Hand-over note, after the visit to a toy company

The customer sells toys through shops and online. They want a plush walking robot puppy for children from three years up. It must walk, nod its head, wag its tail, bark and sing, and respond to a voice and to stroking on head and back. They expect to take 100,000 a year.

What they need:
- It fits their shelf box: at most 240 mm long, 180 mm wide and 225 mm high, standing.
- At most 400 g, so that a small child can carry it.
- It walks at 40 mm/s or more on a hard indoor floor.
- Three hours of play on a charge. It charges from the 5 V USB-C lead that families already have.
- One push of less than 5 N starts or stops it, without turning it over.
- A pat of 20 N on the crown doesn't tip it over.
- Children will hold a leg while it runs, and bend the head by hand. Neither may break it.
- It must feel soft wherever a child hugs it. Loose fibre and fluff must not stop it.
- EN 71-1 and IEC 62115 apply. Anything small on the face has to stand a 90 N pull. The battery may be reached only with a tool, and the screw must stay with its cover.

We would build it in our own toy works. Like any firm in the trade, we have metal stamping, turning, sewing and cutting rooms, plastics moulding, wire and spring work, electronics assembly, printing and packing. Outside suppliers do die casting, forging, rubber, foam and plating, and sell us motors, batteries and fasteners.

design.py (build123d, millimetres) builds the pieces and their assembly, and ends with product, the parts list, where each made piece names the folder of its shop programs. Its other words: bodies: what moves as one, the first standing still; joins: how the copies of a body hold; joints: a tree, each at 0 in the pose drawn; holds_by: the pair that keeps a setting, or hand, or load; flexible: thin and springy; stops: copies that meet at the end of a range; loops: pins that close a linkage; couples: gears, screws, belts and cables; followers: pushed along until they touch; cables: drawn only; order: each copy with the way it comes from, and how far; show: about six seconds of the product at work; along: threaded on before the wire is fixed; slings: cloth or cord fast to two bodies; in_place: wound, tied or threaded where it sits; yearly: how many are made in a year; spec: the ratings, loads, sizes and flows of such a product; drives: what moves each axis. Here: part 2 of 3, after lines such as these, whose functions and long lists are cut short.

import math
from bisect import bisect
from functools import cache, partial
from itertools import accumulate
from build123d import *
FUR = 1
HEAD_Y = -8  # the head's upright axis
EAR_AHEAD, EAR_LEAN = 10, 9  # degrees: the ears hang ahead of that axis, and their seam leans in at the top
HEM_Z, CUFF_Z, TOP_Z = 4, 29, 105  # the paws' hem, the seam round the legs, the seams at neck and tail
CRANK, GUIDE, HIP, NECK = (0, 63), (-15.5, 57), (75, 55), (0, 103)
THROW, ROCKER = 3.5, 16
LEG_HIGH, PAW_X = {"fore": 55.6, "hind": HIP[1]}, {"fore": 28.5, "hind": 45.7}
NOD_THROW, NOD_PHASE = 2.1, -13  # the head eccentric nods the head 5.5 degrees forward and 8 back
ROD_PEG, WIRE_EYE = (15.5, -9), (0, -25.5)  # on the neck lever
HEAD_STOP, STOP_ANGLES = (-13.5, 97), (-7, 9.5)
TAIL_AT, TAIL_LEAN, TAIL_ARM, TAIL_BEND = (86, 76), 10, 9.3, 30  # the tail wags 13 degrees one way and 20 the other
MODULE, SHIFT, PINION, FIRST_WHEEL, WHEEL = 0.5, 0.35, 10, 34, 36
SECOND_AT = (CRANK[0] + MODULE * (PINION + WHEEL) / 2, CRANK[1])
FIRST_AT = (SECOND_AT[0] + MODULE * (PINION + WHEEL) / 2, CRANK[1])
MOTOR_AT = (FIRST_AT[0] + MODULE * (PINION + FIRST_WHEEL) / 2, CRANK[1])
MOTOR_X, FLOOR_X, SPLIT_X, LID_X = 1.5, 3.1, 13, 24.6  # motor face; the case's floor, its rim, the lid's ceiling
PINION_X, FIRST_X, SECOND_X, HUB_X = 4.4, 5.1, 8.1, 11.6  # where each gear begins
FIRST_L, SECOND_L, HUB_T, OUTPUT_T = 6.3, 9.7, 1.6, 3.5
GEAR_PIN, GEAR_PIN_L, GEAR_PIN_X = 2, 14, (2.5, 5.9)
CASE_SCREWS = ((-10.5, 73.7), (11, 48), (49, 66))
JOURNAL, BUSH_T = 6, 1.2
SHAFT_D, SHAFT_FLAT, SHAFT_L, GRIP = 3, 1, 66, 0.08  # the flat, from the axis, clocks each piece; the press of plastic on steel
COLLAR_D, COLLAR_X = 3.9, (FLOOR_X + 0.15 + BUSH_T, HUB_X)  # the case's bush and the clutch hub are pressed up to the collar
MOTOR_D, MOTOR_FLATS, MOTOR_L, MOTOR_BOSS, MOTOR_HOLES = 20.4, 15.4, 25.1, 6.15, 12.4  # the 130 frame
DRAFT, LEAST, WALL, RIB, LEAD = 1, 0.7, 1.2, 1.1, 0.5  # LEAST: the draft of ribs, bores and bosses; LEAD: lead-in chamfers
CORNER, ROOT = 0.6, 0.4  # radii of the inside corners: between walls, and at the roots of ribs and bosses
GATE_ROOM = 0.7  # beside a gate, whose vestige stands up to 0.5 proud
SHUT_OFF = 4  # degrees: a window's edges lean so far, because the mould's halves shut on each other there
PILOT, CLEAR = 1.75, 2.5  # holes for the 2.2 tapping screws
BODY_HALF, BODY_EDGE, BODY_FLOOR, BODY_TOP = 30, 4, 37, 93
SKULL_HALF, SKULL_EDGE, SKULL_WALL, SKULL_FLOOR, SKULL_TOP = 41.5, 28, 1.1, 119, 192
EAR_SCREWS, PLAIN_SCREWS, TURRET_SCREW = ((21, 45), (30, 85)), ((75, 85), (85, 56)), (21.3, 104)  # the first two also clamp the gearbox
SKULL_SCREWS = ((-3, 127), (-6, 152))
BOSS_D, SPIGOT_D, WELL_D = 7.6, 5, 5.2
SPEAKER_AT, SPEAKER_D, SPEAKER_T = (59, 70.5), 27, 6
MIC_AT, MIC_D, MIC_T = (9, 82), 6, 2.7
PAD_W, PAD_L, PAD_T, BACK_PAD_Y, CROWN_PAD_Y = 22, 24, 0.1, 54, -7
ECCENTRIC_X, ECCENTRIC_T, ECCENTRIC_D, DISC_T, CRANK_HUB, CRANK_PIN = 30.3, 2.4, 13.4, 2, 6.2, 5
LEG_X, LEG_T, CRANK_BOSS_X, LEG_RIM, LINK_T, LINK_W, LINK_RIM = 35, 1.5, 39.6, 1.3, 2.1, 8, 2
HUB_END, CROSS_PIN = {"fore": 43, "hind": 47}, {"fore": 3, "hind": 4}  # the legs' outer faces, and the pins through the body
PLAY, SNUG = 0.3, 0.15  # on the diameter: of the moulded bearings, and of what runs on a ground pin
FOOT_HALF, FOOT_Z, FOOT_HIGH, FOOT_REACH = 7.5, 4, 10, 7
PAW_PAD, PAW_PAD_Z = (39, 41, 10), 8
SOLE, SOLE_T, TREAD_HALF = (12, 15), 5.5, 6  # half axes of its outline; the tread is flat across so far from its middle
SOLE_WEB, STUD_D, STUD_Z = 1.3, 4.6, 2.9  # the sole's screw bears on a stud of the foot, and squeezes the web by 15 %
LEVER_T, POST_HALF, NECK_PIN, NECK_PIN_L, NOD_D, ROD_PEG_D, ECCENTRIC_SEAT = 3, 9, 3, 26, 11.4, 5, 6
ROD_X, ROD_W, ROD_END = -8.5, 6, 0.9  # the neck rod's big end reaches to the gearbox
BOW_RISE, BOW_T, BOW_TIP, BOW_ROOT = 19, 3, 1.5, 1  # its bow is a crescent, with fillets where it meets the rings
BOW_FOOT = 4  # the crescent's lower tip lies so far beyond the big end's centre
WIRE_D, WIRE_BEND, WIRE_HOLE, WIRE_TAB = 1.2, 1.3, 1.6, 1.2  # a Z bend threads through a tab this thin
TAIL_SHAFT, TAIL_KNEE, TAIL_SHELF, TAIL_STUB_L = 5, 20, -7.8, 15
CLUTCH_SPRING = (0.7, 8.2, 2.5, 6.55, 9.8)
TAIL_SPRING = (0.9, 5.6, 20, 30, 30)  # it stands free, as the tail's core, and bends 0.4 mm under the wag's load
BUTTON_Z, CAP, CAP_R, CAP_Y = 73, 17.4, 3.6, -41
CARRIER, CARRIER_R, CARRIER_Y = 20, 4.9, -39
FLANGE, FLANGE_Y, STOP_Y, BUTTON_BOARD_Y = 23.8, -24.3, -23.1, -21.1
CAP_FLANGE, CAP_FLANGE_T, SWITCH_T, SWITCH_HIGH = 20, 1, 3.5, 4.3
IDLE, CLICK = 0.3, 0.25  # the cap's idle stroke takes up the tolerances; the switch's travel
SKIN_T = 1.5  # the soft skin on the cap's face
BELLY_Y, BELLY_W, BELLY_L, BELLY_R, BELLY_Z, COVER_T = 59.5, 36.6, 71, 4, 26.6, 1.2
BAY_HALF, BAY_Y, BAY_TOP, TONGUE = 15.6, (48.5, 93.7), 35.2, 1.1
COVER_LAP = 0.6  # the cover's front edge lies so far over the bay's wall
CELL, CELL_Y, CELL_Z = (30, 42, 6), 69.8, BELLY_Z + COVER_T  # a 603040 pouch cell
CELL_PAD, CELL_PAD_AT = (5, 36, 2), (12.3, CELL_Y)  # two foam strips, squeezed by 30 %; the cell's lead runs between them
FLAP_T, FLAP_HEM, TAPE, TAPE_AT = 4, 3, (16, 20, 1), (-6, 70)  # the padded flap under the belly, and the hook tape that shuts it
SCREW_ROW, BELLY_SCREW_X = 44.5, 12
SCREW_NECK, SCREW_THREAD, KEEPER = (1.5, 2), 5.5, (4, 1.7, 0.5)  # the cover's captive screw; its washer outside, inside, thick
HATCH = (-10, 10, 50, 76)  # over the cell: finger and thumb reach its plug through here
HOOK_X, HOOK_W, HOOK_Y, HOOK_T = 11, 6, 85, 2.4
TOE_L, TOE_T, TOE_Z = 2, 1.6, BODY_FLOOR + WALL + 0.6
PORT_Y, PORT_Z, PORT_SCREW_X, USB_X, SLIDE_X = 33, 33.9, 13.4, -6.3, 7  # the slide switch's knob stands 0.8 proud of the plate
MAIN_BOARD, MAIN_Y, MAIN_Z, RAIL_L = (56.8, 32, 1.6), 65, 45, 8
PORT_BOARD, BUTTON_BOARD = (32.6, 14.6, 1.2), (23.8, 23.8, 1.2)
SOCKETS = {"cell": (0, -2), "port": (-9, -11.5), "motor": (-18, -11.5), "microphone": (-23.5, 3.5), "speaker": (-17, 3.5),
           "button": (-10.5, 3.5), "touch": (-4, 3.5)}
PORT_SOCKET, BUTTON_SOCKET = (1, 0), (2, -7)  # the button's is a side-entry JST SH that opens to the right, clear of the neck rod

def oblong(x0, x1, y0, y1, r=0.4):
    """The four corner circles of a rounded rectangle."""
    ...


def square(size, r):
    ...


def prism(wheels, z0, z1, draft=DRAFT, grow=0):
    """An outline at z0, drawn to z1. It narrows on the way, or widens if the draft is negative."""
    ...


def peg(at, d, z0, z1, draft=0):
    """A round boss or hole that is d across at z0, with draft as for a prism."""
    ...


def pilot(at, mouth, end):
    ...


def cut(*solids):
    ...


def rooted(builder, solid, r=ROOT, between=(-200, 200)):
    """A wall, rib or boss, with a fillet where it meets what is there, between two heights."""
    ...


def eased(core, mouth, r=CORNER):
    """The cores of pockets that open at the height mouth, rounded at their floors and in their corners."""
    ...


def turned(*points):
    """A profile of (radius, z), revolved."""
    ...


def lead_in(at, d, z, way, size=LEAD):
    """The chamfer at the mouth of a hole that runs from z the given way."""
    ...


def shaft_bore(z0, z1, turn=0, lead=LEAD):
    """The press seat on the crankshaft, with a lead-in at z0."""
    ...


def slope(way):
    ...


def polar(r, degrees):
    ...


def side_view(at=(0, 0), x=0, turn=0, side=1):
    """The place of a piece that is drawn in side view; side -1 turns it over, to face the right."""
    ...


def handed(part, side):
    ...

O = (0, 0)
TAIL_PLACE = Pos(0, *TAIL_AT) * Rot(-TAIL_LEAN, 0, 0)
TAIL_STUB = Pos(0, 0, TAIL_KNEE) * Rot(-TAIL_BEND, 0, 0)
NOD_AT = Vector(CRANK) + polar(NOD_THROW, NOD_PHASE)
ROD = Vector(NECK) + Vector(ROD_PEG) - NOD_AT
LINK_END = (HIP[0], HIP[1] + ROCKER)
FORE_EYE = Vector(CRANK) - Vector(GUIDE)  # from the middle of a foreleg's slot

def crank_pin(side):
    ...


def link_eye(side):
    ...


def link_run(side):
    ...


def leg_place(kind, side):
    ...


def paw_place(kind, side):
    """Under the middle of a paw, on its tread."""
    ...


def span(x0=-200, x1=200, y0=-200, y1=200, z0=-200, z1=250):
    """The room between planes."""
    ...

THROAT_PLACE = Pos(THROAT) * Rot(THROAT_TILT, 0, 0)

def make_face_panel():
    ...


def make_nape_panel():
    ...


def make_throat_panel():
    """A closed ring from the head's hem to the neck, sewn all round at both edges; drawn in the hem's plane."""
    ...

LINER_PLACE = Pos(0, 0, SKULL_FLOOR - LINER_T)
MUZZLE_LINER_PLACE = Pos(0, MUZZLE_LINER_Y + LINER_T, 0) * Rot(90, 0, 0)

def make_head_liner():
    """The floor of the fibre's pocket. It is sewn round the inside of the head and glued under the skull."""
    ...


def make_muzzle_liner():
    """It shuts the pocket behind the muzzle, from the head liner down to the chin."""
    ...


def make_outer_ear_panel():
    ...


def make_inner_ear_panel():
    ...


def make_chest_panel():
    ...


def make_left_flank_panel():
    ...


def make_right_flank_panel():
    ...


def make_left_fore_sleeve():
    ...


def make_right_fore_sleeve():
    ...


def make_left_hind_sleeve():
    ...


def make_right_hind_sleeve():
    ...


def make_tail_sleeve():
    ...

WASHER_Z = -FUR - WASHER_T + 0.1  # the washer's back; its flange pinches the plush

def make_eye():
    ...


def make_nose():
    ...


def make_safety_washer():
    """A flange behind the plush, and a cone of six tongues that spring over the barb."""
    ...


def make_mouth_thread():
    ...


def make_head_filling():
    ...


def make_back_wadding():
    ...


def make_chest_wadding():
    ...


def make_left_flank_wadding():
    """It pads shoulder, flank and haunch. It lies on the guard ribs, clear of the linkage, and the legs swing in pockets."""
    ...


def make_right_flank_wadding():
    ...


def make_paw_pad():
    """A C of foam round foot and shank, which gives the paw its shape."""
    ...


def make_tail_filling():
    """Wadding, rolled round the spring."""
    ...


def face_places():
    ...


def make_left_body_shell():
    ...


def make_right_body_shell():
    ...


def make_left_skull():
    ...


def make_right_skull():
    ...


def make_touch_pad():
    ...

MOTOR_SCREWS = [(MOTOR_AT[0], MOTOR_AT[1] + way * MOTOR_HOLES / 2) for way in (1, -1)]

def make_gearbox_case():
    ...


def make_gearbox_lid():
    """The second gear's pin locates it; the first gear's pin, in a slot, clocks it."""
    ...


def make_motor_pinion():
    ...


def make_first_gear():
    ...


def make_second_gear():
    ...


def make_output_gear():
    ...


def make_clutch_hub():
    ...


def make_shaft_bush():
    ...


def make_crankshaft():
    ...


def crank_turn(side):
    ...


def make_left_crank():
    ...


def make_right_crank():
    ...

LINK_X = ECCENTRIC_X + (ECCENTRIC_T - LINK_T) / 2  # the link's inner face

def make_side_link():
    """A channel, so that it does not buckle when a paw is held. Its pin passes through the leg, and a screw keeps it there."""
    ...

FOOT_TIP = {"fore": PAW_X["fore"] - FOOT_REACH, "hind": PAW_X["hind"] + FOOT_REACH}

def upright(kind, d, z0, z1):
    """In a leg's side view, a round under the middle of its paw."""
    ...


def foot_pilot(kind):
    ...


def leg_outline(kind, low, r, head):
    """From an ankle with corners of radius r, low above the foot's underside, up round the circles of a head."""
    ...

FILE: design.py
def shank(kind, root, outline, channel, *islands):
    """A channel, with islands standing in it, and the hollow foot that reaches across the paw."""
    sole, face, end, tip = FOOT_Z - LEG_HIGH[kind], LEG_X + LEG_T, HUB_END[kind], FOOT_TIP[kind]
    foot = oblong(-FOOT_HALF, FOOT_HALF, sole, sole + FOOT_HIGH, 2)
    post = prism(oblong(-STUD_D / 2, STUD_D / 2, sole - 1, sole + 5.8, 1), tip, root, -LEAST)
    add(prism(outline, LEG_X, face, 0))
    add(prism(outline, face, end, LEAST))
    cut(*eased(prism(channel, face, end, -LEAST, -LEG_RIM - 0.15) - islands, end))
    add(prism(foot, LEG_X, face, 0))
    add(prism(foot, root, tip, LEAST))
    cut(*eased(prism(foot, tip, root, LEAST, -1.3) - post, tip, ROOT))
    add(upright(kind, STUD_D, STUD_Z, FOOT_Z + 1))
    cut(foot_pilot(kind))


def leg_eye(at):
    """The bearing on a crank's or a link's pin."""
    add(peg(at, CRANK_PIN + 4.4, LEG_X + LEG_T, CRANK_BOSS_X, LEAST))
    cut(peg(at, CRANK_PIN + PLAY, LEG_X, CRANK_BOSS_X), lead_in(at, CRANK_PIN + PLAY, LEG_X, 1, 0.3))


@cache
def make_left_foreleg():
    """About the middle of its slot, which points at the eye. The wing to the eye also covers the crank."""
    eye, face, end = tuple(FORE_EYE)[:2], LEG_X + LEG_T, HUB_END["fore"]
    slot = [tuple(FORE_EYE.normalized() * way * (THROW + 0.5))[:2] for way in (-1, 1)]
    wing, head = ((0, -5, 5), (*eye, 4.2), (0, 7, 5)), ((0, 0, 8.6), (0, 9, 6), (0, 0, 8.6))
    outline = leg_outline("fore", 3, 2, head)
    beside = prism(outline, face, end, LEAST), peg(eye, CRANK_PIN + 4.4, face, CRANK_BOSS_X, LEAST)
    with BuildPart() as leg:
        add(prism(wing, LEG_X, face, 0))
        add(peg(eye, CRANK_PIN + 4.4, LEG_X, face))
        add(prism(wing, face, CRANK_BOSS_X - 0.5, LEAST))
        cut(*eased(prism(wing, face, CRANK_BOSS_X, -LEAST, -LEG_RIM) - beside, CRANK_BOSS_X))
        shank("fore", LEG_X, outline, leg_outline("fore", 3, 2.5, head), prism([(*at, 4.2) for at in slot], face, end, LEAST))
        leg_eye(eye)
        cut(prism([(*at, (CROSS_PIN["fore"] + SNUG) / 2) for at in slot], LEG_X, end, -LEAST))
    return leg.part


def make_right_foreleg():
    return handed(make_left_foreleg(), -1)


@cache
def make_left_hind_leg():
    """About its pivot. Its long hub reaches in to the shell, and carries a sideways push on the paw."""
    eye, face, bore = (0, ROCKER), LEG_X + LEG_T, CROSS_PIN["hind"] + SNUG
    arm = ((0, 0, 4.2), (*eye, 4.2))
    with BuildPart() as leg:
        add(prism(arm, LEG_X, face, 0))
        add(peg(eye, CRANK_PIN + 4.4, LEG_X, face))
        add(prism(arm, face, CRANK_BOSS_X - 0.5, LEAST))
        cut(*eased(prism(oblong(-2.7, 2.7, 5.5, ROCKER - 5.5, 1), face, CRANK_BOSS_X, -LEAST), CRANK_BOSS_X))
        shank("hind", face, leg_outline("hind", 3, 2, [(0, 0, 4.6)]), leg_outline("hind", FOOT_HIGH - LEG_RIM, 2.5, [(0, -7, 4.9)]))
        leg_eye(eye)
        rooted(leg, peg(O, 7.6, LEG_X + 0.5, ECCENTRIC_X, LEAST))
        cut(peg(O, bore, face, HUB_END["hind"], -0.5), peg(O, bore, face, ECCENTRIC_X, -0.5))
        cut(lead_in(O, bore, ECCENTRIC_X, 1), lead_in(O, bore + 0.1, HUB_END["hind"], -1))
    return leg.part


def make_right_hind_leg():
    return handed(make_left_hind_leg(), -1)


def make_sole():
    """Its tread is a barrel about the leg's pivot: it rolls as the leg swings, and stands on a line across the paw."""
    r, side = LEG_HIGH["hind"], SOLE[0] + 1
    with BuildPart() as sole:
        with BuildSketch(Plane.XZ):
            Polygon((-side, 1.2), (-TREAD_HALF, 0), (TREAD_HALF, 0), (side, 1.2), (side, r), (-side, r), align=None)
        revolve(axis=Axis((0, 0, r), (1, 0, 0)))
        with BuildSketch(Plane.XY.offset(-1)):
            Ellipse(*SOLE)
        extrude(amount=SOLE_T + 1, mode=Mode.INTERSECT)
        cut(span(y0=-FOOT_HALF - 0.1, y1=FOOT_HALF + 0.1, z0=FOOT_Z))
        cut(peg(O, 7.6, -1, FOOT_Z - SOLE_WEB), peg(O, STUD_D + 0.2, 0, SOLE_T))
        for turn in (0, 180):  # cored from above, to an even wall
            cut(Rot(0, 0, turn) * prism(oblong(5.5, 10, -5, 5, 1.5), FOOT_Z, FOOT_Z - 1.8),
                Rot(0, 0, turn) * prism(oblong(-4, 4, FOOT_HALF + 1.5, FOOT_HALF + 5, 1.5), SOLE_T, SOLE_T - 2.5))
    return sole.part


PIN_SEAT = {kind: end + 0.2 for kind, end in HUB_END.items()}  # a pin's head and ring lie this far from the middle


def cross_pin(kind):
    r, seat = CROSS_PIN[kind] / 2, PIN_SEAT[kind]
    with BuildPart() as pin:
        turned((0, -seat - 2.4), (r - 0.3, -seat - 2.4), (r, -seat - 2.1), (r, seat), (r + 1.5, seat), (r + 1.5, seat + 0.9),
               (r + 1.2, seat + 1.2), (0, seat + 1.2))
    return pin.part


def make_cross_pin():
    return cross_pin("fore")


def make_hip_pin():
    return cross_pin("hind")


# ---- Head and tail
def make_head_eccentric():
    """Its sleeve reaches to the right crank, which keeps it against the gearbox."""
    centre, end, top = (NOD_THROW, 0), 3.6 + PLAY - ECCENTRIC_X - (ROD_X - 0.2), ROD_END - ROD_X + 0.3
    with BuildPart() as eccentric:
        add(peg(centre, NOD_D + 2.6, -1.2, 0))
        add(peg(centre, NOD_D, 0, top, LEAST))
        chamfer(eccentric.edges().sort_by(Axis.Z)[-1], 0.3)
        cut(peg((4.7, 0), 3.4, top, 0, LEAST), *(peg((2.1, way * 3.3), 2, top, 0, LEAST) for way in (1, -1)))
        add(peg(O, 6.4, -1.2, end, LEAST))
        cut(peg(O, SHAFT_D + 0.3, top - ECCENTRIC_SEAT, end, -LEAST))
        shaft_bore(top, top - ECCENTRIC_SEAT, -NOD_PHASE, 0.3)
    return eccentric.part


def make_neck_rod():
    """It drives the head both ways. When a hand forces the head to a stop, the bow gives; it tapers so that it bends evenly."""
    eye, middle, big_end = (ROD.length, 0), (ROD.length - BOW_FOOT) / 2, NOD_D + 3.2
    with BuildPart() as rod:
        add(peg(O, big_end, 0, ROD_END - ROD_X, LEAST))
        with BuildSketch() as outline:
            with BuildLine():
                inner, outer = (ThreePointArc((-BOW_FOOT - way * BOW_TIP / 2, 0), (middle, BOW_RISE + way * BOW_T / 2),
                                              (ROD.length + way * BOW_TIP / 2, 0)) for way in (-1, 1))
                for end in (0, 1):
                    Line(inner @ end, outer @ end)
            make_face()
            Circle(big_end / 2)
            with Locations(eye):
                Circle((ROD_PEG_D + 3.4) / 2)
            fillet(outline.vertices().filter_by_position(Axis.Y, BOW_ROOT, BOW_RISE), BOW_ROOT)
        extrude(amount=ROD_W, taper=LEAST)
        cut(peg(O, NOD_D + PLAY, 0, ROD_END - ROD_X, LEAST), peg(eye, ROD_PEG_D + PLAY, ROD_W, 0, -LEAST))
    return rod.part


def make_neck_lever():
    half, stop = LEVER_T / 2, Vector(HEAD_STOP) - Vector(NECK)
    low, high = ((y - NECK[0], z - NECK[1]) for y, z in SKULL_SCREWS)
    ends = [tuple(polar(stop.length, slope(stop) + turn))[:2] for turn in STOP_ANGLES]
    shoulder = ROD_X + ROD_W + 0.15
    with BuildPart() as lever:
        for arm in (((0, 0, 6), (*low, 4)), ((0, 0, 5), (*ROD_PEG, 3.8)), ((0, 0, 5.5), *((*at, 4) for at in ends)),
                    ((0, 0, 4), (0, WIRE_EYE[1] + 6.5, 2.9))):
            add(prism(arm, -half, half, 0))
        add(prism(((0, WIRE_EYE[1] + 9, 2.8), (*WIRE_EYE, 2.2)), 0, WIRE_TAB, 0))
        for way in (1, -1):  # deep flanges carry a sideways push on the head down to the long hub
            add(prism(((*low, 5.7), (*high, 5.6)), 0, way * 4, LEAST))
            add(prism(((0, 0, 3.6), (*low, 6.1)), 0, way * POST_HALF, LEAST))
            channel = prism(((-0.9, 7.5, 2.7), (*low, 4.5), (*high, 4.3), (*low, 4.5)), way * half, way * POST_HALF, -LEAST)
            cut(*eased(channel, way * POST_HALF, ROOT))
            cut(prism(oblong(low[0] - 8, low[0] + 8, low[1], low[1] + 8), way * 4, way * POST_HALF, -LEAST))
            cut(peg(O, NECK_PIN + SNUG, 0, way * POST_HALF, -0.5), lead_in(O, NECK_PIN + SNUG + 0.1, way * POST_HALF, -way, 0.3))
        add(peg(ROD_PEG, 7, shoulder, -half))
        add(peg(ROD_PEG, ROD_PEG_D, shoulder, ROD_X - 0.2, LEAST))
        cut(pilot(ROD_PEG, ROD_X - 0.2, ROD_X + 5.6), peg(ROD_PEG, 3, half, -1.6, LEAST), peg(WIRE_EYE, WIRE_HOLE, -2, 2))
        cut(prism(((*ends[0], NECK_PIN / 2), (stop.X, stop.Y, NECK_PIN / 2 + 0.2), (*ends[1], NECK_PIN / 2)), -2, 2, 0, 0.1))
        cut(*(peg(at, SPIGOT_D + 0.2, -2, 2) for at in (low, high)))
    return lever.part


def tail_eye():
    return peg((TAIL_ARM, 0), WIRE_HOLE, -40, 2)


def make_tail_lever():
    bore = TAIL_SPRING[1] - 2 * TAIL_SPRING[0]
    with BuildPart() as lever:
        add(peg(O, TAIL_SHAFT, TAIL_SHELF - 2.4, TAIL_KNEE))
        for way in (1, -1):  # collars above and below the shelf
            add(peg(O, TAIL_SHAFT + 2, TAIL_SHELF + way * 0.9, TAIL_SHELF + way * 2.4))
        add(Plane.YZ.location * prism(oblong(-3.2, 3.2, -WIRE_TAB / 2 - 0.12, WIRE_TAB / 2 + 0.12, 0.3), 0, TAIL_ARM + 2.4, LEAST))
        with Locations((0, 0, TAIL_KNEE)):
            Sphere(TAIL_SHAFT / 2 + 0.2)
        add(TAIL_STUB * peg(O, bore, 0, TAIL_STUB_L))
        add(TAIL_STUB * peg(O, 6, 1.8, 3))
        for z in (6, 11):  # barbs, which the spring's coils close behind
            add(TAIL_STUB * peg(O, bore + 0.3, z, z + 2, 6))
        cut(tail_eye())
    return lever.part


def wire_corners():
    """A Z bend through the neck lever's tab, and one through the tail lever's arm."""
    y, z, step = NECK[0] + WIRE_EYE[0], NECK[1] + WIRE_EYE[1], WIRE_TAB / 2 + WIRE_BEND
    front = [Vector(WIRE_TAB / 2 + across, y + back, z) for across, back in ((-step, -4), (-step, 0), (step, 0))]
    return front + [(TAIL_PLACE * Pos(TAIL_ARM, back, up)).position for back, up in ((0, step), (0, -step), (4, -step))]


def make_tail_wire():
    corners = wire_corners()
    with BuildPart() as wire:
        edges, last = [], corners[0]
        for a, b, c in zip(corners, corners[1:], corners[2:]):
            into, out = (b - a).normalized(), (c - b).normalized()
            lead = WIRE_BEND * math.tan(math.radians(into.get_angle(out)) / 2)
            edges += [Edge.make_line(last, b - into * lead), Edge.make_tangent_arc(b - into * lead, into, b + out * lead)]
            last = b + out * lead
        with BuildSketch(Plane(corners[0], z_dir=corners[1] - corners[0])):
            Circle(WIRE_D / 2)
        sweep(path=Wire([*edges, Edge.make_line(last, corners[-1])]))
    return wire.part


def coil(wire, outside, coils, fitted, free):
    with BuildPart() as spring:
        add(peg(O, outside, 0, fitted))
        cut(peg(O, outside - 2 * wire, 0, fitted))
    return spring.part


def make_clutch_spring():
    return coil(*CLUTCH_SPRING)


def make_tail_spring():
    return coil(*TAIL_SPRING)


# ---- Button; its z points forward, from the face of its board
def ahead(y):
    return BUTTON_BOARD_Y - y


def cap_room():
    return prism(square(CAP, CAP_R), ahead(CAP_Y) - 2, 0, -LEAST, -1.1)


def make_button_cap():
    face, stop = ahead(CAP_Y), ahead(STOP_Y)
    with BuildPart() as cap:
        add(prism(square(CAP, CAP_R), face, stop, -LEAST))
        fillet(cap.edges().group_by(Axis.Z)[-1], 0.9)
        add(prism(square(CAP_FLANGE, CAP_R), stop - CAP_FLANGE_T, stop, 0))
        fillet(cap.faces().filter_by(Plane.XY).sort_by(Axis.Z)[1].inner_wires()[0].edges(), ROOT)
        cut(*eased(cap_room(), 0))
        rooted(cap, peg(O, 2.6, SWITCH_HIGH + IDLE, face - 1.5, -LEAST), 0.5)  # the plunger on the switch
        for wide, high in ((CAP - 0.4, RIB), (RIB, CAP - 0.4)):  # and its ribs
            rooted(cap, prism(oblong(-wide / 2, wide / 2, -high / 2, high / 2), SWITCH_HIGH + IDLE + 0.5, face - 1.5, -LEAST))
    return cap.part


def make_button_skin():
    """Soft, on the flat of the cap's face."""
    with BuildPart() as skin:
        add(prism(square(CAP - 1.8, CAP_R - 0.9), 0, SKIN_T))
        fillet(skin.edges().group_by(Axis.Z)[-1], 0.6)
        with BuildSketch(Plane.XY.offset(SKIN_T)):  # the power sign, moulded in
            Circle(4.7)
            Circle(3.6, mode=Mode.SUBTRACT)
            Polygon((0, 0), (3.6, 6), (-3.6, 6), align=None, mode=Mode.SUBTRACT)
            with Locations((0, 2.6)):
                SlotOverall(5.4, 1.1, rotation=90)
        extrude(amount=-0.9, mode=Mode.SUBTRACT)
    return skin.part


def carrier_room():
    return prism(square(CAP, CAP_R), ahead(CARRIER_Y), 0, -LEAST, 0.15)


def make_button_carrier():
    with BuildPart() as carrier:
        add(prism(square(CARRIER, CARRIER_R), ahead(CARRIER_Y), ahead(FLANGE_Y), -LEAST))
        add(prism(square(FLANGE, 5), 0, ahead(FLANGE_Y), 0))
        cut(carrier_room(), prism(square(CAP_FLANGE, CAP_R), 0, ahead(STOP_Y), 0, GATE_ROOM))  # clear of the gate on the cap's flange
        chamfer(carrier.faces().filter_by(Plane.XY).sort_by(Axis.Z)[1].inner_wires()[0].edges(), 0.3)
    return carrier.part


def make_tactile_switch():
    with BuildPart() as switch:
        Box(6, 6, SWITCH_T, align=(Align.CENTER, Align.CENTER, Align.MIN))
        cut(peg(O, 3.6, SWITCH_T - 1 - CLICK, SWITCH_T))
    return switch.part


def make_switch_plunger():
    with BuildPart() as plunger:
        add(peg(O, 3.5, SWITCH_T - 1, SWITCH_HIGH))
    return plunger.part


# ---- Belly
def around_belly(grow):
    return oblong(-BELLY_W / 2 - grow, BELLY_W / 2 + grow, BELLY_Y - BELLY_L / 2 - grow, BELLY_Y + BELLY_L / 2 + grow, BELLY_R + grow)


def cell_bay():
    return eased(prism(oblong(-BAY_HALF, BAY_HALF, *BAY_Y, 1), BELLY_Z, BAY_TOP), BELLY_Z)[0]


def belly_wells():
    return [peg((way * BELLY_SCREW_X, SCREW_ROW), WELL_D - 0.2, BODY_FLOOR - 1.5, BELLY_Z, -LEAST) for way in (1, -1)]


def tongue_window():
    """Cored from above, it leaves the lip that the cover's tongue hooks behind, and room for the gate on the tongue's tip."""
    return prism(oblong(-5.2, 5.2, BAY_Y[1] - 1.2, BAY_Y[1] + TONGUE + GATE_ROOM), BELLY_Z + COVER_T, BODY_FLOOR + 1, -SHUT_OFF)


def hook_outline(way, y0, room=0):
    return oblong(way * HOOK_X - HOOK_W / 2 - room, way * HOOK_X + HOOK_W / 2 + room, y0, HOOK_Y + TOE_L + room)


def hook_windows():
    """Cored from the bay, they form the undersides of the hooks' toes."""
    return [prism(hook_outline(way, HOOK_Y - 0.5, 0.7), BAY_TOP, TOE_Z, SHUT_OFF) for way in (1, -1)]


def cover_outline(grow, slack):
    """The cover and its ear; the rebate is longer by slack, for the cover to slide."""
    return (oblong(-BAY_HALF - 1 - grow, BAY_HALF + 1 + grow, BAY_Y[0] - COVER_LAP - slack, BAY_Y[1] - 0.15 + grow, 1.5),
            oblong(-3.6 - grow, 3.6 + grow, SCREW_ROW - 3.4 - slack, BAY_Y[0] + 4, 3))


def make_belly_plate():
    with BuildPart() as plate:
        add(prism(around_belly(2), BELLY_Z, CUFF_Z, 0))  # the plush's hem is glued round the plate, down to this flange
        add(prism(around_belly(0), CUFF_Z, BODY_FLOOR))
        port_bay = oblong(-BELLY_W / 2 + 1.5, BELLY_W / 2 - 1.5, BELLY_Y - BELLY_L / 2 + 1.4, BAY_Y[0] - WALL, 2)
        cut(*eased(prism(port_bay, BODY_FLOOR, CUFF_Z), BODY_FLOOR))
        for way in (1, -1):
            add(prism(((way * BELLY_SCREW_X, SCREW_ROW, 3.7), (way * (BELLY_SCREW_X + 2.2), SCREW_ROW, 3.6)), BODY_FLOOR, CUFF_Z, -LEAST))
            add(prism(((way * PORT_SCREW_X, PORT_Y, 2.2), (way * (PORT_SCREW_X + 2.3), PORT_Y, 2)), PORT_Z, CUFF_Z, -LEAST))
            cut(peg((way * (BELLY_SCREW_X + 4.1), SCREW_ROW + 2.1), 1.8, BODY_FLOOR, CUFF_Z + 1, LEAST))  # it cores the boss's corner
            rooted(plate, prism(hook_outline(way, HOOK_Y - 0.3 - HOOK_T), BODY_FLOOR - 0.5, TOE_Z + TOE_T))
            cut(peg((way * BELLY_SCREW_X, SCREW_ROW), CLEAR, BELLY_Z, BODY_FLOOR), pilot((way * PORT_SCREW_X, PORT_Y), PORT_Z, BELLY_Z + 1.3))
        add(prism(((0, SCREW_ROW, 2.2), (0, SCREW_ROW + 1.6, 2)), BODY_FLOOR - 0.5, CUFF_Z, -LEAST))
        add(peg((0, SCREW_ROW), KEEPER[0] + 3, BELLY_Z + SCREW_NECK[1] + WALL, CUFF_Z, -LEAST))
        cut(cell_bay(), tongue_window(), *belly_wells(), keeper_recess(), pilot((0, SCREW_ROW), BELLY_Z + 2, BODY_FLOOR - 1.7))
        cut(*(prism(outline, BELLY_Z, BELLY_Z + COVER_T, 0) for outline in cover_outline(0.15, 1.6)))
        cut(plug_hatch(), switch_dish(), *hook_windows())
        with BuildSketch(Plane.XY.offset(BELLY_Z)):
            with Locations((USB_X, PORT_Y)):
                RectangleRounded(7, 13, 2)  # it passes the body of a USB-C plug, 6.5 by 12.35
            with Locations((SLIDE_X, PORT_Y)):
                RectangleRounded(6.5, 11, 2)  # the slide switch
        extrude(amount=CUFF_Z - BELLY_Z, mode=Mode.SUBTRACT)
    return plate.part


def plug_hatch():
    return prism(oblong(*HATCH, 2), BAY_TOP, BODY_FLOOR + 1, -LEAST)


def keeper_recess():
    """Room for the washer that keeps the cover's screw."""
    return peg((0, SCREW_ROW), KEEPER[0] + 0.7, BELLY_Z, BELLY_Z + SCREW_NECK[1], LEAST)


def switch_dish():
    """Room for a fingertip round the slide switch's knob."""
    return prism(oblong(SLIDE_X - 6, SLIDE_X + 6, PORT_Y - 8, PORT_Y + 8, 5), BELLY_Z, BELLY_Z + 1.1, 60)


def make_cell_cover():
    with BuildPart() as cover:
        for outline in cover_outline(0, 0):
            add(prism(outline, 0, COVER_T, 0))
        add(prism(oblong(-5, 5, BAY_Y[1] - 1.3, BAY_Y[1] + TONGUE), COVER_T, COVER_T + 1.2, 0))
        cut(peg((0, SCREW_ROW), CLEAR - 0.1, 0, COVER_T))
        cut(prism(oblong(-5, 5, BAY_Y[1] - 8, BAY_Y[1] - 6.5, 0.7), 0, 0.35, 0))
    return cover.part


def make_cell_pad():
    with BuildPart() as pad:
        with BuildSketch():
            RectangleRounded(*CELL_PAD[:2], 2)
        extrude(amount=CELL_PAD[2])
    return pad.part


def board(size, r=1):
    with BuildPart() as bare:
        with BuildSketch():
            RectangleRounded(*size[:2], r)
        extrude(amount=size[2])
    return bare.part


def make_main_board():
    return board(MAIN_BOARD)


def make_button_board():
    return board(BUTTON_BOARD)


def flap_room():
    return prism(around_belly(2 - FLAP_HEM), BELLY_Z - FLAP_T + FUR, BELLY_Z, 0)


def make_belly_flap():
    """Plush, with its hem turned in round a pad. Only its left edge is glued to the belly plate."""
    with BuildPart() as flap:
        add(prism(around_belly(2), BELLY_Z - FLAP_T, BELLY_Z, 0))
        cut(flap_room())
    return flap.part


def make_belly_pad():
    """Foam faced with loop cloth, which the hook tape grips. It has room for the tape and the cover screw's head."""
    with BuildPart() as pad:
        add(flap_room())
        cut(peg((0, SCREW_ROW), 6, BELLY_Z - 2, BELLY_Z), Pos(*TAPE_AT, BELLY_Z - TAPE[2]) * board(TAPE))
    return pad.part


def make_hook_tape():
    return board(TAPE)


def make_port_board():
    with BuildPart() as port:
        add(board(PORT_BOARD, 2))
        with Locations((PORT_SCREW_X, 0), (-PORT_SCREW_X, 0)):
            Hole(CLEAR / 2)
    return port.part


# ---- Bought
def make_motor():
    with BuildPart() as motor:
        with BuildSketch():
            Circle(MOTOR_D / 2)
            Rectangle(MOTOR_FLATS, MOTOR_D, mode=Mode.INTERSECT)
        extrude(amount=-MOTOR_L)
        add(peg(O, MOTOR_BOSS, -MOTOR_L - 2.1, 1.6))
        with Locations(*((way * 1.7, way * 7.6, -MOTOR_L - 1) for way in (1, -1))):
            Box(1.5, 0.4, 2.2)  # solder tags
        cut(peg(O, 2.05, -MOTOR_L - 1, 1.6), peg(O, 13.1, -19.2, -5.8), *(peg((0, way * MOTOR_HOLES / 2), 2, -3.5, 0) for way in (1, -1)))
    return motor.part


def make_motor_rotor():
    with BuildPart() as rotor:
        add(peg(O, 2, -MOTOR_L - 0.9, 11.8))
        add(peg(O, 12.5, -19, -6))
    return rotor.part


def make_cell():
    with BuildPart() as cell:
        Box(*CELL, align=(Align.CENTER, Align.CENTER, Align.MIN))
        fillet(cell.edges().filter_by(Axis.Y), 1.5)
    return cell.part


def make_speaker():
    with BuildPart() as speaker:
        turned((0, 0.8), (11, 0.8), (12, 0), (SPEAKER_D / 2, 0), (SPEAKER_D / 2, 2.5), (8, 4), (8, SPEAKER_T), (0, SPEAKER_T))
    return speaker.part


def make_microphone():
    with BuildPart() as microphone:
        add(peg(O, MIC_D, 0, MIC_T))
    return microphone.part


def screw(d, length, head, high, point, flange=0):
    rim = [(flange / 2, 0), (flange / 2, 0.5), (head / 2, 0.5)] if flange else [(head / 2, 0)]
    with BuildPart() as part:
        turned((0, -length), (d / 2 - point / 2, -length), (d / 2, point - length), (d / 2, 0), *rim,
               (head / 2, high * 0.55), (head / 3, high), (0, high))
        with BuildSketch(Plane.XY.offset(high)):
            Rectangle(2.2, 0.5)
            Rectangle(0.5, 2.2)
        extrude(amount=-1, mode=Mode.SUBTRACT)
    return part.part


def make_long_screw():
    return screw(2.2, 9.5, 4.2, 1.83, 1.76)


def make_short_screw():
    return screw(2.2, 6.5, 4.2, 1.83, 1.76)


def make_flanged_screw():
    return screw(2.2, 5, 4.2, 1.83, 0.8, 7)


def make_cover_screw():
    """Necked: its washer is screwed over the thread and stays on the neck. Undone, the screw lifts the cover and stays in it."""
    neck, long = SCREW_NECK
    with BuildPart() as part:
        add(screw(2.2, long + SCREW_THREAD, 4.2, 1.6, 1.2))
        cut(peg(O, 3, 0, -long) - peg(O, neck, 0, -long))
    return part.part


def make_retaining_washer():
    with BuildPart() as washer:
        add(peg(O, KEEPER[0], 0, KEEPER[2]))
        cut(peg(O, KEEPER[1], 0, KEEPER[2]))
    return washer.part


def make_motor_screw():
    return screw(2, 4, 4, 1.6, 0.3)


def dowel(d, length):
    with BuildPart() as pin:
        add(peg(O, d, 0, length))
        chamfer(pin.edges().filter_by(GeomType.CIRCLE), d / 10)
    return pin.part


def make_gear_pin():
    return dowel(GEAR_PIN, GEAR_PIN_L)


def make_neck_pin():
    return dowel(NECK_PIN, NECK_PIN_L)


def push_on(shaft, outside):
    grip, root = (shaft - 0.04) / 2, shaft / 2 + 1.7
    with BuildPart() as ring:
        turned((root, 0), (outside / 2, 0), (outside / 2, 0.2), (root + 0.1, 0.2), (grip, 1.3), (grip, 1))
    return ring.part


def make_push_on_ring():
    return push_on(CROSS_PIN["fore"], 9.7)


def make_hip_ring():
    return push_on(CROSS_PIN["hind"], 11.5)


# ---- Places
SIDES = {"left": 1, "right": -1}
UPWARD = Rot(180, 0, 0)  # a screw that is driven from below
BUTTON_PLACE = Pos(0, BUTTON_BOARD_Y, BUTTON_Z) * Rot(90, 0, 0)
EARS = [Pos(0, HEAD_Y, 0) * Rot(0, 0, turn) for turn in (-EAR_AHEAD, 180 + EAR_AHEAD)]
PAWS = [paw_place(kind, side) for kind in ("fore", "hind") for side in (1, -1)]
ROD_EYE = (NECK[0] + ROD_PEG[0], NECK[1] + ROD_PEG[1])
INSIDE = BODY_HALF - WALL


if __name__ == "__main__":
    eye, washer, pad, sole, link = make_eye(), make_safety_washer(), make_touch_pad(), make_sole(), make_side_link()
    outer_ear, inner_ear, bush, gear_pin = make_outer_ear_panel(), make_inner_ear_panel(), make_shaft_bush(), make_gear_pin()
    motor_screw, neck_pin, cell_pad, paw_pad = make_motor_screw(), make_neck_pin(), make_cell_pad(), make_paw_pad()
    long_screw, short_screw, flanged_screw = make_long_screw(), make_short_screw(), make_flanged_screw()
    assembly = Compound(children=[
        side_view() * make_left_body_shell(),  # Left body shell-1
        side_view() * make_right_body_shell(),  # Right body shell-1
        side_view() * make_gearbox_case(),  # Gearbox case-1
        side_view() * make_gearbox_lid(),  # Gearbox lid-1
        side_view(MOTOR_AT, MOTOR_X) * make_motor(),  # Motor-1
        side_view(MOTOR_AT, MOTOR_X) * make_motor_rotor(),  # Motor rotor-1
        side_view(MOTOR_AT, PINION_X) * make_motor_pinion(),  # Motor pinion-1
        side_view(FIRST_AT, FIRST_X) * make_first_gear(),  # First gear-1
        side_view(SECOND_AT, SECOND_X) * make_second_gear(),  # Second gear-1
        *[side_view(at, x) * gear_pin for at, x in zip((FIRST_AT, SECOND_AT), GEAR_PIN_X)],  # Gear pin
        side_view(CRANK) * make_crankshaft(),  # Crankshaft-1
        side_view(CRANK, HUB_X) * make_clutch_hub(),  # Clutch hub-1
        side_view(CRANK, HUB_X + HUB_T) * make_output_gear(),  # Output gear-1
        side_view(CRANK, HUB_X + HUB_T + OUTPUT_T) * make_clutch_spring(),  # Clutch spring-1
        side_view(CRANK, LID_X - 0.15 - BUSH_T) * bush,  # Shaft bush-1
        side_view(CRANK, COLLAR_X[0], side=-1) * bush,  # Shaft bush-2
        side_view(CRANK, ECCENTRIC_X, crank_turn(1)) * make_left_crank(),  # Left crank-1
        side_view(CRANK, -ECCENTRIC_X, crank_turn(-1)) * make_right_crank(),  # Right crank-1
        *[side_view(link_eye(side), side * LINK_X, slope(link_run(side)), side) * link for side in (1, -1)],  # Side link
        leg_place("fore", 1) * make_left_foreleg(),  # Left foreleg-1
        leg_place("fore", -1) * make_right_foreleg(),  # Right foreleg-1
        leg_place("hind", 1) * make_left_hind_leg(),  # Left hind leg-1
        leg_place("hind", -1) * make_right_hind_leg(),  # Right hind leg-1
        *[paw * sole for paw in PAWS],  # Sole
        side_view(GUIDE) * make_cross_pin(),  # Cross pin-1
        side_view(HIP) * make_hip_pin(),  # Hip pin-1
        side_view(GUIDE, -PIN_SEAT["fore"], side=-1) * make_push_on_ring(),  # Push-on ring-1
        side_view(HIP, -PIN_SEAT["hind"], side=-1) * make_hip_ring(),  # Hip ring-1
        side_view(CRANK, ROD_X - 0.2, NOD_PHASE) * make_head_eccentric(),  # Head eccentric-1
        side_view((NOD_AT.X, NOD_AT.Y), ROD_X, slope(ROD)) * make_neck_rod(),  # Neck rod-1
        side_view(NECK) * make_neck_lever(),  # Neck lever-1
        *[side_view(at, -NECK_PIN_L / 2) * neck_pin for at in (NECK, HEAD_STOP)],  # Neck pin
        side_view() * make_left_skull(),  # Left skull-1
        side_view() * make_right_skull(),  # Right skull-1
        TAIL_PLACE * make_tail_lever(),  # Tail lever-1
        Location() * make_tail_wire(),  # Tail wire-1
        TAIL_PLACE * TAIL_STUB * Pos(0, 0, 3) * make_tail_spring(),  # Tail spring-1
        BUTTON_PLACE * make_button_cap(),  # Button cap-1
        BUTTON_PLACE * Pos(0, 0, ahead(CAP_Y)) * make_button_skin(),  # Button skin-1
        BUTTON_PLACE * make_button_carrier(),  # Button carrier-1
        BUTTON_PLACE * Pos(0, 0, -BUTTON_BOARD[2]) * make_button_board(),  # Button board-1
        BUTTON_PLACE * make_tactile_switch(),  # Tactile switch-1
        BUTTON_PLACE * make_switch_plunger(),  # Switch plunger-1
        Pos(0, MAIN_Y, MAIN_Z) * make_main_board(),  # Main board-1
        Pos(0, PORT_Y, PORT_Z) * make_port_board(),  # Port board-1
        side_view(SPEAKER_AT, INSIDE, side=-1) * make_speaker(),  # Speaker-1
        side_view(MIC_AT, INSIDE, side=-1) * make_microphone(),  # Microphone-1

        Pos(0, BACK_PAD_Y, BODY_TOP) * pad,  # Touch pad-1
        Pos(0, CROWN_PAD_Y, SKULL_TOP) * pad,  # Touch pad-2
        Location() * make_belly_plate(),  # Belly plate-1
        Pos(0, CELL_Y, CELL_Z) * make_cell(),  # Cell-1
        *[Pos(side * CELL_PAD_AT[0], CELL_PAD_AT[1], BAY_TOP - CELL_PAD[2]) * cell_pad for side in (1, -1)],  # Cell pad
        Pos(0, 0, BELLY_Z) * make_cell_cover(),  # Cell cover-1
        Location() * make_belly_flap(),  # Belly flap-1
        Location() * make_belly_pad(),  # Belly pad-1
        Pos(*TAPE_AT, BELLY_Z - TAPE[2]) * make_hook_tape(),  # Hook tape-1
        *[side_view(at, -2.7, side=-1) * long_screw for at in EAR_SCREWS + PLAIN_SCREWS],  # Long screw
        *[side_view(at, -2.7 - LEVER_T / 2, side=-1) * long_screw for at in SKULL_SCREWS],  # Long screw
        side_view(TURRET_SCREW, -2.7, side=-1) * long_screw,  # Long screw-7
        *[side_view(at, SPLIT_X + 2.6) * short_screw for at in CASE_SCREWS],  # Short screw
        *[Pos(side * PORT_SCREW_X, PORT_Y, PORT_Z + PORT_BOARD[2]) * short_screw for side in (1, -1)],  # Short screw
        *[Pos(side * BELLY_SCREW_X, SCREW_ROW, BODY_FLOOR - 1.5) * UPWARD * short_screw for side in (1, -1)],  # Short screw
        Pos(0, SCREW_ROW, BELLY_Z) * UPWARD * make_cover_screw(),  # Cover screw-1
        Pos(0, SCREW_ROW, BELLY_Z + COVER_T) * make_retaining_washer(),  # Retaining washer-1
        *[side_view(crank_pin(side), side * (CRANK_BOSS_X + PLAY), side=side) * flanged_screw for side in (1, -1)],  # Flanged screw
        side_view(ROD_EYE, ROD_X - 0.2, side=-1) * flanged_screw,  # Flanged screw-3
        *[paw * Pos(0, 0, STUD_Z) * UPWARD * flanged_screw for paw in PAWS],  # Flanged screw
        *[side_view(LINK_END, side * (CRANK_BOSS_X + PLAY), side=side) * flanged_screw for side in (1, -1)],  # Flanged screw
        *[side_view(at, FLOOR_X) * motor_screw for at in MOTOR_SCREWS],  # Motor screw
        Location() * make_chest_panel(),  # Chest panel-1
        Location() * make_left_flank_panel(),  # Left flank panel-1
        Location() * make_right_flank_panel(),  # Right flank panel-1
        Location() * make_left_fore_sleeve(),  # Left fore sleeve-1
        Location() * make_right_fore_sleeve(),  # Right fore sleeve-1
        Location() * make_left_hind_sleeve(),  # Left hind sleeve-1
        Location() * make_right_hind_sleeve(),  # Right hind sleeve-1
        Location() * make_tail_sleeve(),  # Tail sleeve-1
        Location() * make_face_panel(),  # Face panel-1
        Location() * make_nape_panel(),  # Nape panel-1
        THROAT_PLACE * make_throat_panel(),  # Throat panel-1
        LINER_PLACE * make_head_liner(),  # Head liner-1
        MUZZLE_LINER_PLACE * make_muzzle_liner(),  # Muzzle liner-1
        *[ear * outer_ear for ear in EARS],  # Outer ear panel
        *[ear * inner_ear for ear in EARS],  # Inner ear panel
        *[place * eye for place in face_places()[:2]],  # Eye
        face_places()[2] * make_nose(),  # Nose-1
        *[place * Pos(0, 0, WASHER_Z) * washer for place in face_places()],  # Safety washer
        Location() * make_mouth_thread(),  # Mouth thread-1
        Location() * make_head_filling(),  # Head filling-1
        Location() * make_chest_wadding(),  # Chest wadding-1
        Location() * make_back_wadding(),  # Back wadding-1
        Location() * make_left_flank_wadding(),  # Left flank wadding-1
        Location() * make_right_flank_wadding(),  # Right flank wadding-1
        *[paw * Pos(0, 0, PAW_PAD_Z) * Rot(0, 0, turn) * paw_pad for paw, turn in zip(PAWS, (0, 180, 180, 0))],  # Paw pad
        Location() * make_tail_filling(),  # Tail filling-1
    ])


# ---- The product
def made(material, finish, *names, **more):
    return {name: {"folder": name.lower().replace(" ", "_"), "material": material, "finish": finish, **more} for name in names}


def copies(name, *numbers):
    return [f"{name}-{number}" for number in numbers]


def hinge(name, on, at, x=0, axis=(1, 0, 0)):
    return {"name": name, "type": "hinge", "on": on, "moves": name, "at": [x, *at], "axis": list(axis)}


def put(way, travel, *names):
    return {"put": list(names), "from": list(way), "travel": travel}


def leads(finishes, apart, start, end, *points, d=0.8):
    """Wires side by side through points (x, y, z), or (x, y, z, body); start and end are their headings there."""
    spots = [Vector(point[:3]) for point in points]
    ways = [Vector(start), *((b - a).normalized() + (c - b).normalized() for a, b, c in zip(spots, spots[1:], spots[2:])), Vector(end)]
    return [{"d": d, "finish": f"{finish} plastic", "through": [
        [(point[3:] or ["frame"])[0], list(spot + Vector(apart) * (k - (len(finishes) - 1) / 2)), list(way.normalized())]
        for point, spot, way in zip(points, spots, ways)]} for k, finish in enumerate(finishes)]


def socket(name, dx=0):
    """The last two points of a lead: over its socket on the main board, and in it."""
    x, y = SOCKETS[name]
    return [(x + dx, MAIN_Y + y, MAIN_Z + MAIN_BOARD[2] + high) for high in (7, 0.5)]


LEFT, RIGHT, UP, DOWN, FRONT, REAR = (1, 0, 0), (-1, 0, 0), (0, 0, 1), (0, 0, -1), (0, -1, 0), (0, 1, 0)
PLUSH, CREAM = "#cf8d4d fabric", "#efe8d0 plastic"
MOTOR = "brushed DC motor, 130 frame, knurled shaft, 3 V 0.12 A, 2900 rpm at 0.59 mN m, stall 0.53 A"
SWITCH = "tactile switch 6 x 6 x 4.3, 12 V 50 mA, 1 N"
FIBRE = {"bought": "polyester fibre filling", "material": "felt", "finish": "white felt"}
WADDING = {"bought": "bonded polyester wadding, faced with non-woven", "material": "felt", "finish": "white felt"}  # it does not shed
LEGS = [f"{side} {kind}" for kind in ("fore", "hind") for side in ("Left", "Right")]
TAG_X = MOTOR_X - MOTOR_L - 1
CELL_PLUG = (SOCKETS["cell"][0], MAIN_Y + SOCKETS["cell"][1], MAIN_Z - 0.5)
BUTTON_PLUG = (BUTTON_SOCKET[0], BUTTON_BOARD_Y + BUTTON_BOARD[2] + 1.5, BUTTON_Z + BUTTON_SOCKET[1])
TAIL_AXIS, ALONG_TAIL = (list(Plane(place).z_dir) for place in (TAIL_PLACE, TAIL_PLACE * TAIL_STUB))

product = {
    "name": "Plush walking robot puppy",
    "yearly": 100000,
    "pieces": {
        **made("ABS", CREAM, "Left body shell", "Right body shell", "Gearbox case", "Gearbox lid", "Left skull", "Right skull",
               "Neck lever", "Left foreleg", "Right foreleg", "Left hind leg", "Right hind leg", "Belly plate", "Cell cover"),
        **made("acetal (POM)", "white plastic", "Motor pinion", "Second gear", "Clutch hub", "Shaft bush", "Left crank",
               "Right crank", "Neck rod", "Tail lever", "Safety washer"),
        **made("PA6", "#e6dfc8 plastic", "First gear", "Output gear", "Side link", "Head eccentric"),  # they run on acetal
        **made("ABS", "#0b0909 plastic", "Eye"),
        **made("ABS", "#211c1c plastic", "Nose"),
        **made("ABS", "#6b9dc2 plastic", "Button cap"),
        **made("ABS", "#35404a plastic", "Button carrier"),
        **made("TPE", "#8a5a30 plastic", "Sole"),
        **made("TPE", "#6b9dc2 plastic", "Button skin"),
        **made("bolt steel 23MnB4", "zinc steel", "Crankshaft", "Cross pin", "Hip pin"),
        **made("stainless steel 304", "stainless steel", "Clutch spring", "Tail wire"),
        **made("stainless steel 304", "stainless steel", "Tail spring", flexible=True),
        **made("copper", "copper", "Touch pad", flexible=True),
        **made("foam", "dark grey foam", "Cell pad", "Paw pad", "Belly pad"),
        **made("felt", "white felt", "Head liner", "Muzzle liner"),
        **made("FR4", "green", "Main board", "Port board", "Button board"),
        **made("fabric", PLUSH, "Chest panel", "Left flank panel", "Right flank panel", "Left fore sleeve", "Right fore sleeve",
               "Left hind sleeve", "Right hind sleeve", "Tail sleeve", "Face panel", "Nape panel", "Throat panel",
               "Outer ear panel", "Inner ear panel", "Belly flap"),
        "Motor": {"bought": MOTOR, "material": "steel", "finish": "zinc steel", "grams": 17, "threads": [
            {"male": False, "d": 2, "pitch": 0.4, "from": [0, way * MOTOR_HOLES / 2, 0], "to": [0, way * MOTOR_HOLES / 2, -3.5]}
            for way in (1, -1)]},
        "Motor rotor": {"bought": MOTOR, "material": "steel", "finish": "steel", "grams": 7},
        "Tactile switch": {"bought": SWITCH, "material": "PA6", "finish": "black plastic", "grams": 0.2},
        "Switch plunger": {"bought": SWITCH, "material": "PA6", "finish": "black plastic", "grams": 0.02},
        "Cell": {"bought": "lithium polymer cell 603040, 3.7 V 700 mAh, with protection circuit, NTC thermistor and JST PH plug",
                 "material": "aluminium", "finish": "aluminium", "grams": 14},
        "Speaker": {"bought": "speaker 27 x 6, 8 ohm 0.5 W", "material": "steel", "finish": "zinc steel", "grams": 5},
        "Microphone": {"bought": "electret microphone 6 x 2.7, -42 dB, 0.5 mA",
                       "material": "aluminium", "finish": "aluminium", "grams": 0.3},
        "Mouth thread": {"bought": "brown embroidery thread", "material": "fabric", "finish": "#4a2410 fabric", "grams": 0.02},
        "Head filling": {**FIBRE, "grams": 7.3},  # packed to 44 g a litre; the wadding has 35
        "Chest wadding": {**WADDING, "grams": 0.7},
        "Back wadding": {**WADDING, "grams": 0.5},
        "Tail filling": {**WADDING, "grams": 0.4},
        **{f"{side} flank wadding": {**WADDING, "grams": 1.8} for side in ("Left", "Right")},
        "Gear pin": {"bought": f"ISO2338 {GEAR_PIN}x{GEAR_PIN_L}"},
        "Neck pin": {"bought": f"ISO2338 {NECK_PIN}x{NECK_PIN_L}"},
        "Hook tape": {"bought": "self-adhesive hook tape, 16 wide, cut to 20", "material": "PA6", "finish": "white plastic", "grams": 0.2},
        "Push-on ring": {"bought": "push-on retaining ring for a 3 mm shaft, 9.7 x 1.3 x 0.2",
                         "material": "spring steel", "finish": "blackened steel", "grams": 0.1},
        "Hip ring": {"bought": "push-on retaining ring for a 4 mm shaft, 11.5 x 1.3 x 0.2",
                     "material": "spring steel", "finish": "blackened steel", "grams": 0.15},
        "Long screw": {"bought": "TAPPING 2.2x9.5"},
        "Short screw": {"bought": "TAPPING 2.2x6.5"},
        "Motor screw": {"bought": "ISO7045 M2x4"},  # with a locking patch
        "Cover screw": {"bought": "captive pan head tapping screw ST2.2 x 7.5, neck 1.5 x 2",  # as IEC 62115 asks of a cell's cover
                        "material": "steel", "finish": "zinc steel", "grams": 0.3, "threads": [
            {"male": True, "d": 2.2, "pitch": -0.8, "from": [0, 0, -SCREW_NECK[1]], "to": [0, 0, -SCREW_NECK[1] - SCREW_THREAD]}]},
        "Retaining washer": {"bought": "nylon screw retaining washer 4 x 1.7 x 0.5", "flexible": True,
                             "material": "PA6", "finish": "white plastic", "grams": 0.01},
        "Flanged screw": {"bought": "washer-head tapping screw 2.2 x 5, flange 7",
                          "material": "steel", "finish": "zinc steel", "grams": 0.4,
                          "threads": [{"male": True, "d": 2.2, "pitch": -0.8, "from": [0, 0, 0], "to": [0, 0, -5]}]},
    },
    "bodies": {
        "frame": [],
        # The output gear drives the hub through sprung dogs and ratchets over them when a leg is held
        "crank": ["Crankshaft-1", "Clutch hub-1", "Output gear-1", "Clutch spring-1", "Head eccentric-1",
                  *copies("Shaft bush", 1, 2), "Left crank-1", "Right crank-1", *copies("Flanged screw", 1, 2)],
        "second gear": ["Second gear-1"],
        "first gear": ["First gear-1"],
        "rotor": ["Motor rotor-1", "Motor pinion-1"],
        "left foreleg": ["Left foreleg-1", "Sole-1", "Flanged screw-4", "Left fore sleeve-1", "Paw pad-1"],
        "right foreleg": ["Right foreleg-1", "Sole-2", "Flanged screw-5", "Right fore sleeve-1", "Paw pad-2"],
        "left hind leg": ["Left hind leg-1", "Sole-3", "Flanged screw-6", "Left hind sleeve-1", "Paw pad-3"],
        "right hind leg": ["Right hind leg-1", "Sole-4", "Flanged screw-7", "Right hind sleeve-1", "Paw pad-4"],
        "left link": ["Side link-1", "Flanged screw-8"],
        "right link": ["Side link-2", "Flanged screw-9"],
        "neck rod": ["Neck rod-1"],
        "head": ["Neck lever-1", "Flanged screw-3", "Left skull-1", "Right skull-1", *copies("Long screw", 5, 6), "Touch pad-2",
                 "Head filling-1", "Face panel-1", "Nape panel-1", "Head liner-1", "Muzzle liner-1",
                 *copies("Outer ear panel", 1, 2), *copies("Inner ear panel", 1, 2),
                 *copies("Eye", 1, 2), "Nose-1", *copies("Safety washer", 1, 2, 3), "Mouth thread-1"],
        "tail wire": ["Tail wire-1"],
        "tail": ["Tail lever-1", "Tail spring-1", "Tail filling-1", "Tail sleeve-1"],
        "button": ["Button cap-1", "Button skin-1"],
        "switch": ["Switch plunger-1"],
    },
    "joins": [
        # The flat carries the torque. Each is pressed up to the collar, to its neighbour or to the shaft's end.
        *[[name, "Crankshaft-1", "press"]
          for name in ("Clutch hub-1", "Head eccentric-1", *copies("Shaft bush", 1, 2), "Left crank-1", "Right crank-1")],
        *[[pin, "Gearbox case-1", "press"] for pin in copies("Gear pin", 1, 2)],  # and the lid's blind bore and slot trap them
        ["Push-on ring-1", "Cross pin-1", "press"], ["Hip ring-1", "Hip pin-1", "press"],
        ["Motor pinion-1", "Motor rotor-1", "press"],
        ["Tail spring-1", "Tail lever-1", "clamp"],  # its coils spring over the stub's barbs and grip them
        ["Speaker-1", "Left body shell-1", "glue"], ["Microphone-1", "Left body shell-1", "glue"],
        ["Touch pad-1", "Left body shell-1", "glue"], ["Touch pad-2", "Left skull-1", "glue"],
        *[[pad, "Belly plate-1", "glue"] for pad in copies("Cell pad", 1, 2)], ["Tactile switch-1", "Button board-1", "solder"],
        ["Button skin-1", "Button cap-1", "glue"], ["Belly flap-1", "Belly plate-1", "glue"],
        ["Belly pad-1", "Belly flap-1", "glue"], ["Hook tape-1", "Cell cover-1", "glue"],
        ["Safety washer-1", "Eye-1", "snap"], ["Safety washer-2", "Eye-2", "snap"], ["Safety washer-3", "Nose-1", "snap"],
        ["Chest panel-1", "Left flank panel-1", "sew"], ["Chest panel-1", "Right flank panel-1", "sew"],
        ["Left flank panel-1", "Right flank panel-1", "sew"], ["Chest panel-1", "Button carrier-1", "glue"],
        ["Left flank panel-1", "Belly plate-1", "glue"], ["Right flank panel-1", "Belly plate-1", "glue"],
        # Wadding and pads are tacked on with hot melt.
        *[[name, "Left body shell-1", "glue"] for name in ("Chest wadding-1", "Back wadding-1", "Left flank wadding-1")],
        ["Right flank wadding-1", "Right body shell-1", "glue"], ["Tail filling-1", "Tail spring-1", "glue"],
        *[[f"Paw pad-{k}", leg + ("leg-1" if "fore" in leg else " leg-1"), "glue"] for k, leg in enumerate(LEGS, 1)],
        # The paws' hems are stitched through the soles' rims, as on a slipper.
        ["Left fore sleeve-1", "Sole-1", "sew"], ["Right fore sleeve-1", "Sole-2", "sew"],
        ["Left hind sleeve-1", "Sole-3", "sew"], ["Right hind sleeve-1", "Sole-4", "sew"],
        ["Left fore sleeve-1", "Chest panel-1", "sew"], ["Right fore sleeve-1", "Chest panel-1", "sew"],
        ["Left hind sleeve-1", "Left flank panel-1", "sew"], ["Right hind sleeve-1", "Right flank panel-1", "sew"],
        ["Tail sleeve-1", "Left flank panel-1", "sew"], ["Face panel-1", "Nape panel-1", "sew"],
        # The liners shut in the head's fibre, and tie the head's plush to the skull.
        ["Head liner-1", "Left skull-1", "glue"], ["Head liner-1", "Right skull-1", "glue"],
        *[["Head liner-1", name, "sew"] for name in ("Face panel-1", "Nape panel-1", "Muzzle liner-1")],
        ["Muzzle liner-1", "Face panel-1", "sew"], ["Mouth thread-1", "Face panel-1", "sew"],
        *[["Throat panel-1", name, "sew"]
          for name in ("Face panel-1", "Nape panel-1", "Chest panel-1", "Left flank panel-1", "Right flank panel-1")],
        *[[f"Outer ear panel-{k}", f"Inner ear panel-{k}", "sew"] for k in (1, 2)],
        *[[f"Inner ear panel-{k}", "Face panel-1", "sew"] for k in (1, 2)],
    ],
    "joints": [
        hinge("crank", "frame", CRANK, axis=RIGHT),  # this way round it walks forward
        hinge("second gear", "frame", SECOND_AT, SECOND_X),
        hinge("first gear", "frame", FIRST_AT, FIRST_X),
        hinge("rotor", "frame", MOTOR_AT, MOTOR_X),
        *[hinge(f"{name} foreleg", "crank", crank_pin(side), side * (LEG_X + 2)) for name, side in SIDES.items()],
        *[hinge(f"{name} link", "crank", link_eye(side), side * (ECCENTRIC_X + 1)) for name, side in SIDES.items()],
        *[hinge(f"{name} hind leg", "frame", HIP, side * (LEG_X + 2)) for name, side in SIDES.items()],
        hinge("neck rod", "crank", (NOD_AT.X, NOD_AT.Y), ROD_X + 2),
        hinge("head", "frame", NECK),
        {**hinge("tail wire", "head", (NECK[0] + WIRE_EYE[0], NECK[1] + WIRE_EYE[1]), WIRE_TAB / 2), "type": "ball"},
        hinge("tail", "frame", TAIL_AT, axis=TAIL_AXIS),
        # The switch's own spring returns both.
        *[{"name": name, "type": "slide", "on": "frame", "moves": name, "at": [0, y, BUTTON_Z], "axis": list(REAR),
           "range": [0, stroke], "holds_by": "hand"}
          for name, y, stroke in (("button", CAP_Y, IDLE + CLICK), ("switch", BUTTON_BOARD_Y - SWITCH_HIGH, CLICK))],
    ],
    "followers": [{"joint": "switch", "between": ["Switch plunger-1", "Button cap-1"], "toward": -1}],
    "stops": [{"joint": "button", "at": 0, "between": ["Button cap-1", "Button carrier-1"]}],
    "loops": [
        *[{"between": [f"{name} foreleg", "frame"], "type": "slot", "at": [side * (LEG_X + 2), *GUIDE], "axis": list(LEFT),
           "along": [0, *tuple(Vector(crank_pin(side)) - Vector(GUIDE))[:2]]} for name, side in SIDES.items()],
        *[{"between": [f"{name} link", f"{name} hind leg"], "axis": list(LEFT),
           "at": [side * (LEG_X + 2), *LINK_END]} for name, side in SIDES.items()],
        {"between": ["neck rod", "head"], "at": [ROD_X + ROD_W / 2, *ROD_EYE], "axis": list(LEFT)},
        {"between": ["tail wire", "tail"], "type": "ball", "at": [TAIL_ARM, *TAIL_AT], "axis": TAIL_AXIS},
    ],
    "couples": [
        {"follows": "second gear", "drive": "crank", "ratio": WHEEL / PINION, "between": ["Second gear-1", "Output gear-1"]},
        {"follows": "first gear", "drive": "second gear", "ratio": -WHEEL / PINION, "between": ["First gear-1", "Second gear-1"]},
        {"follows": "rotor", "drive": "first gear", "ratio": -FIRST_WHEEL / PINION, "between": ["Motor pinion-1", "First gear-1"]},
    ],
    # Rated: 0.59 mN m x 44.1 x 0.7 at 66 rpm. Peak: the clutch, which slips before the motor stalls at 108 mN m.
    # Walking takes about 10 mN m, for 43 mm a turn and 47 mm/s.
    "drives": [{"joint": "crank", "by": ["Motor-1", "Motor rotor-1"], "rated": 0.018, "peak": 0.05, "speed": 395, "brake": False}],
    "slings": [["Left fore sleeve-1", "frame", "left foreleg"], ["Right fore sleeve-1", "frame", "right foreleg"],
               ["Left hind sleeve-1", "frame", "left hind leg"], ["Right hind sleeve-1", "frame", "right hind leg"],
               ["Tail sleeve-1", "frame", "tail"], ["Throat panel-1", "frame", "head"]],
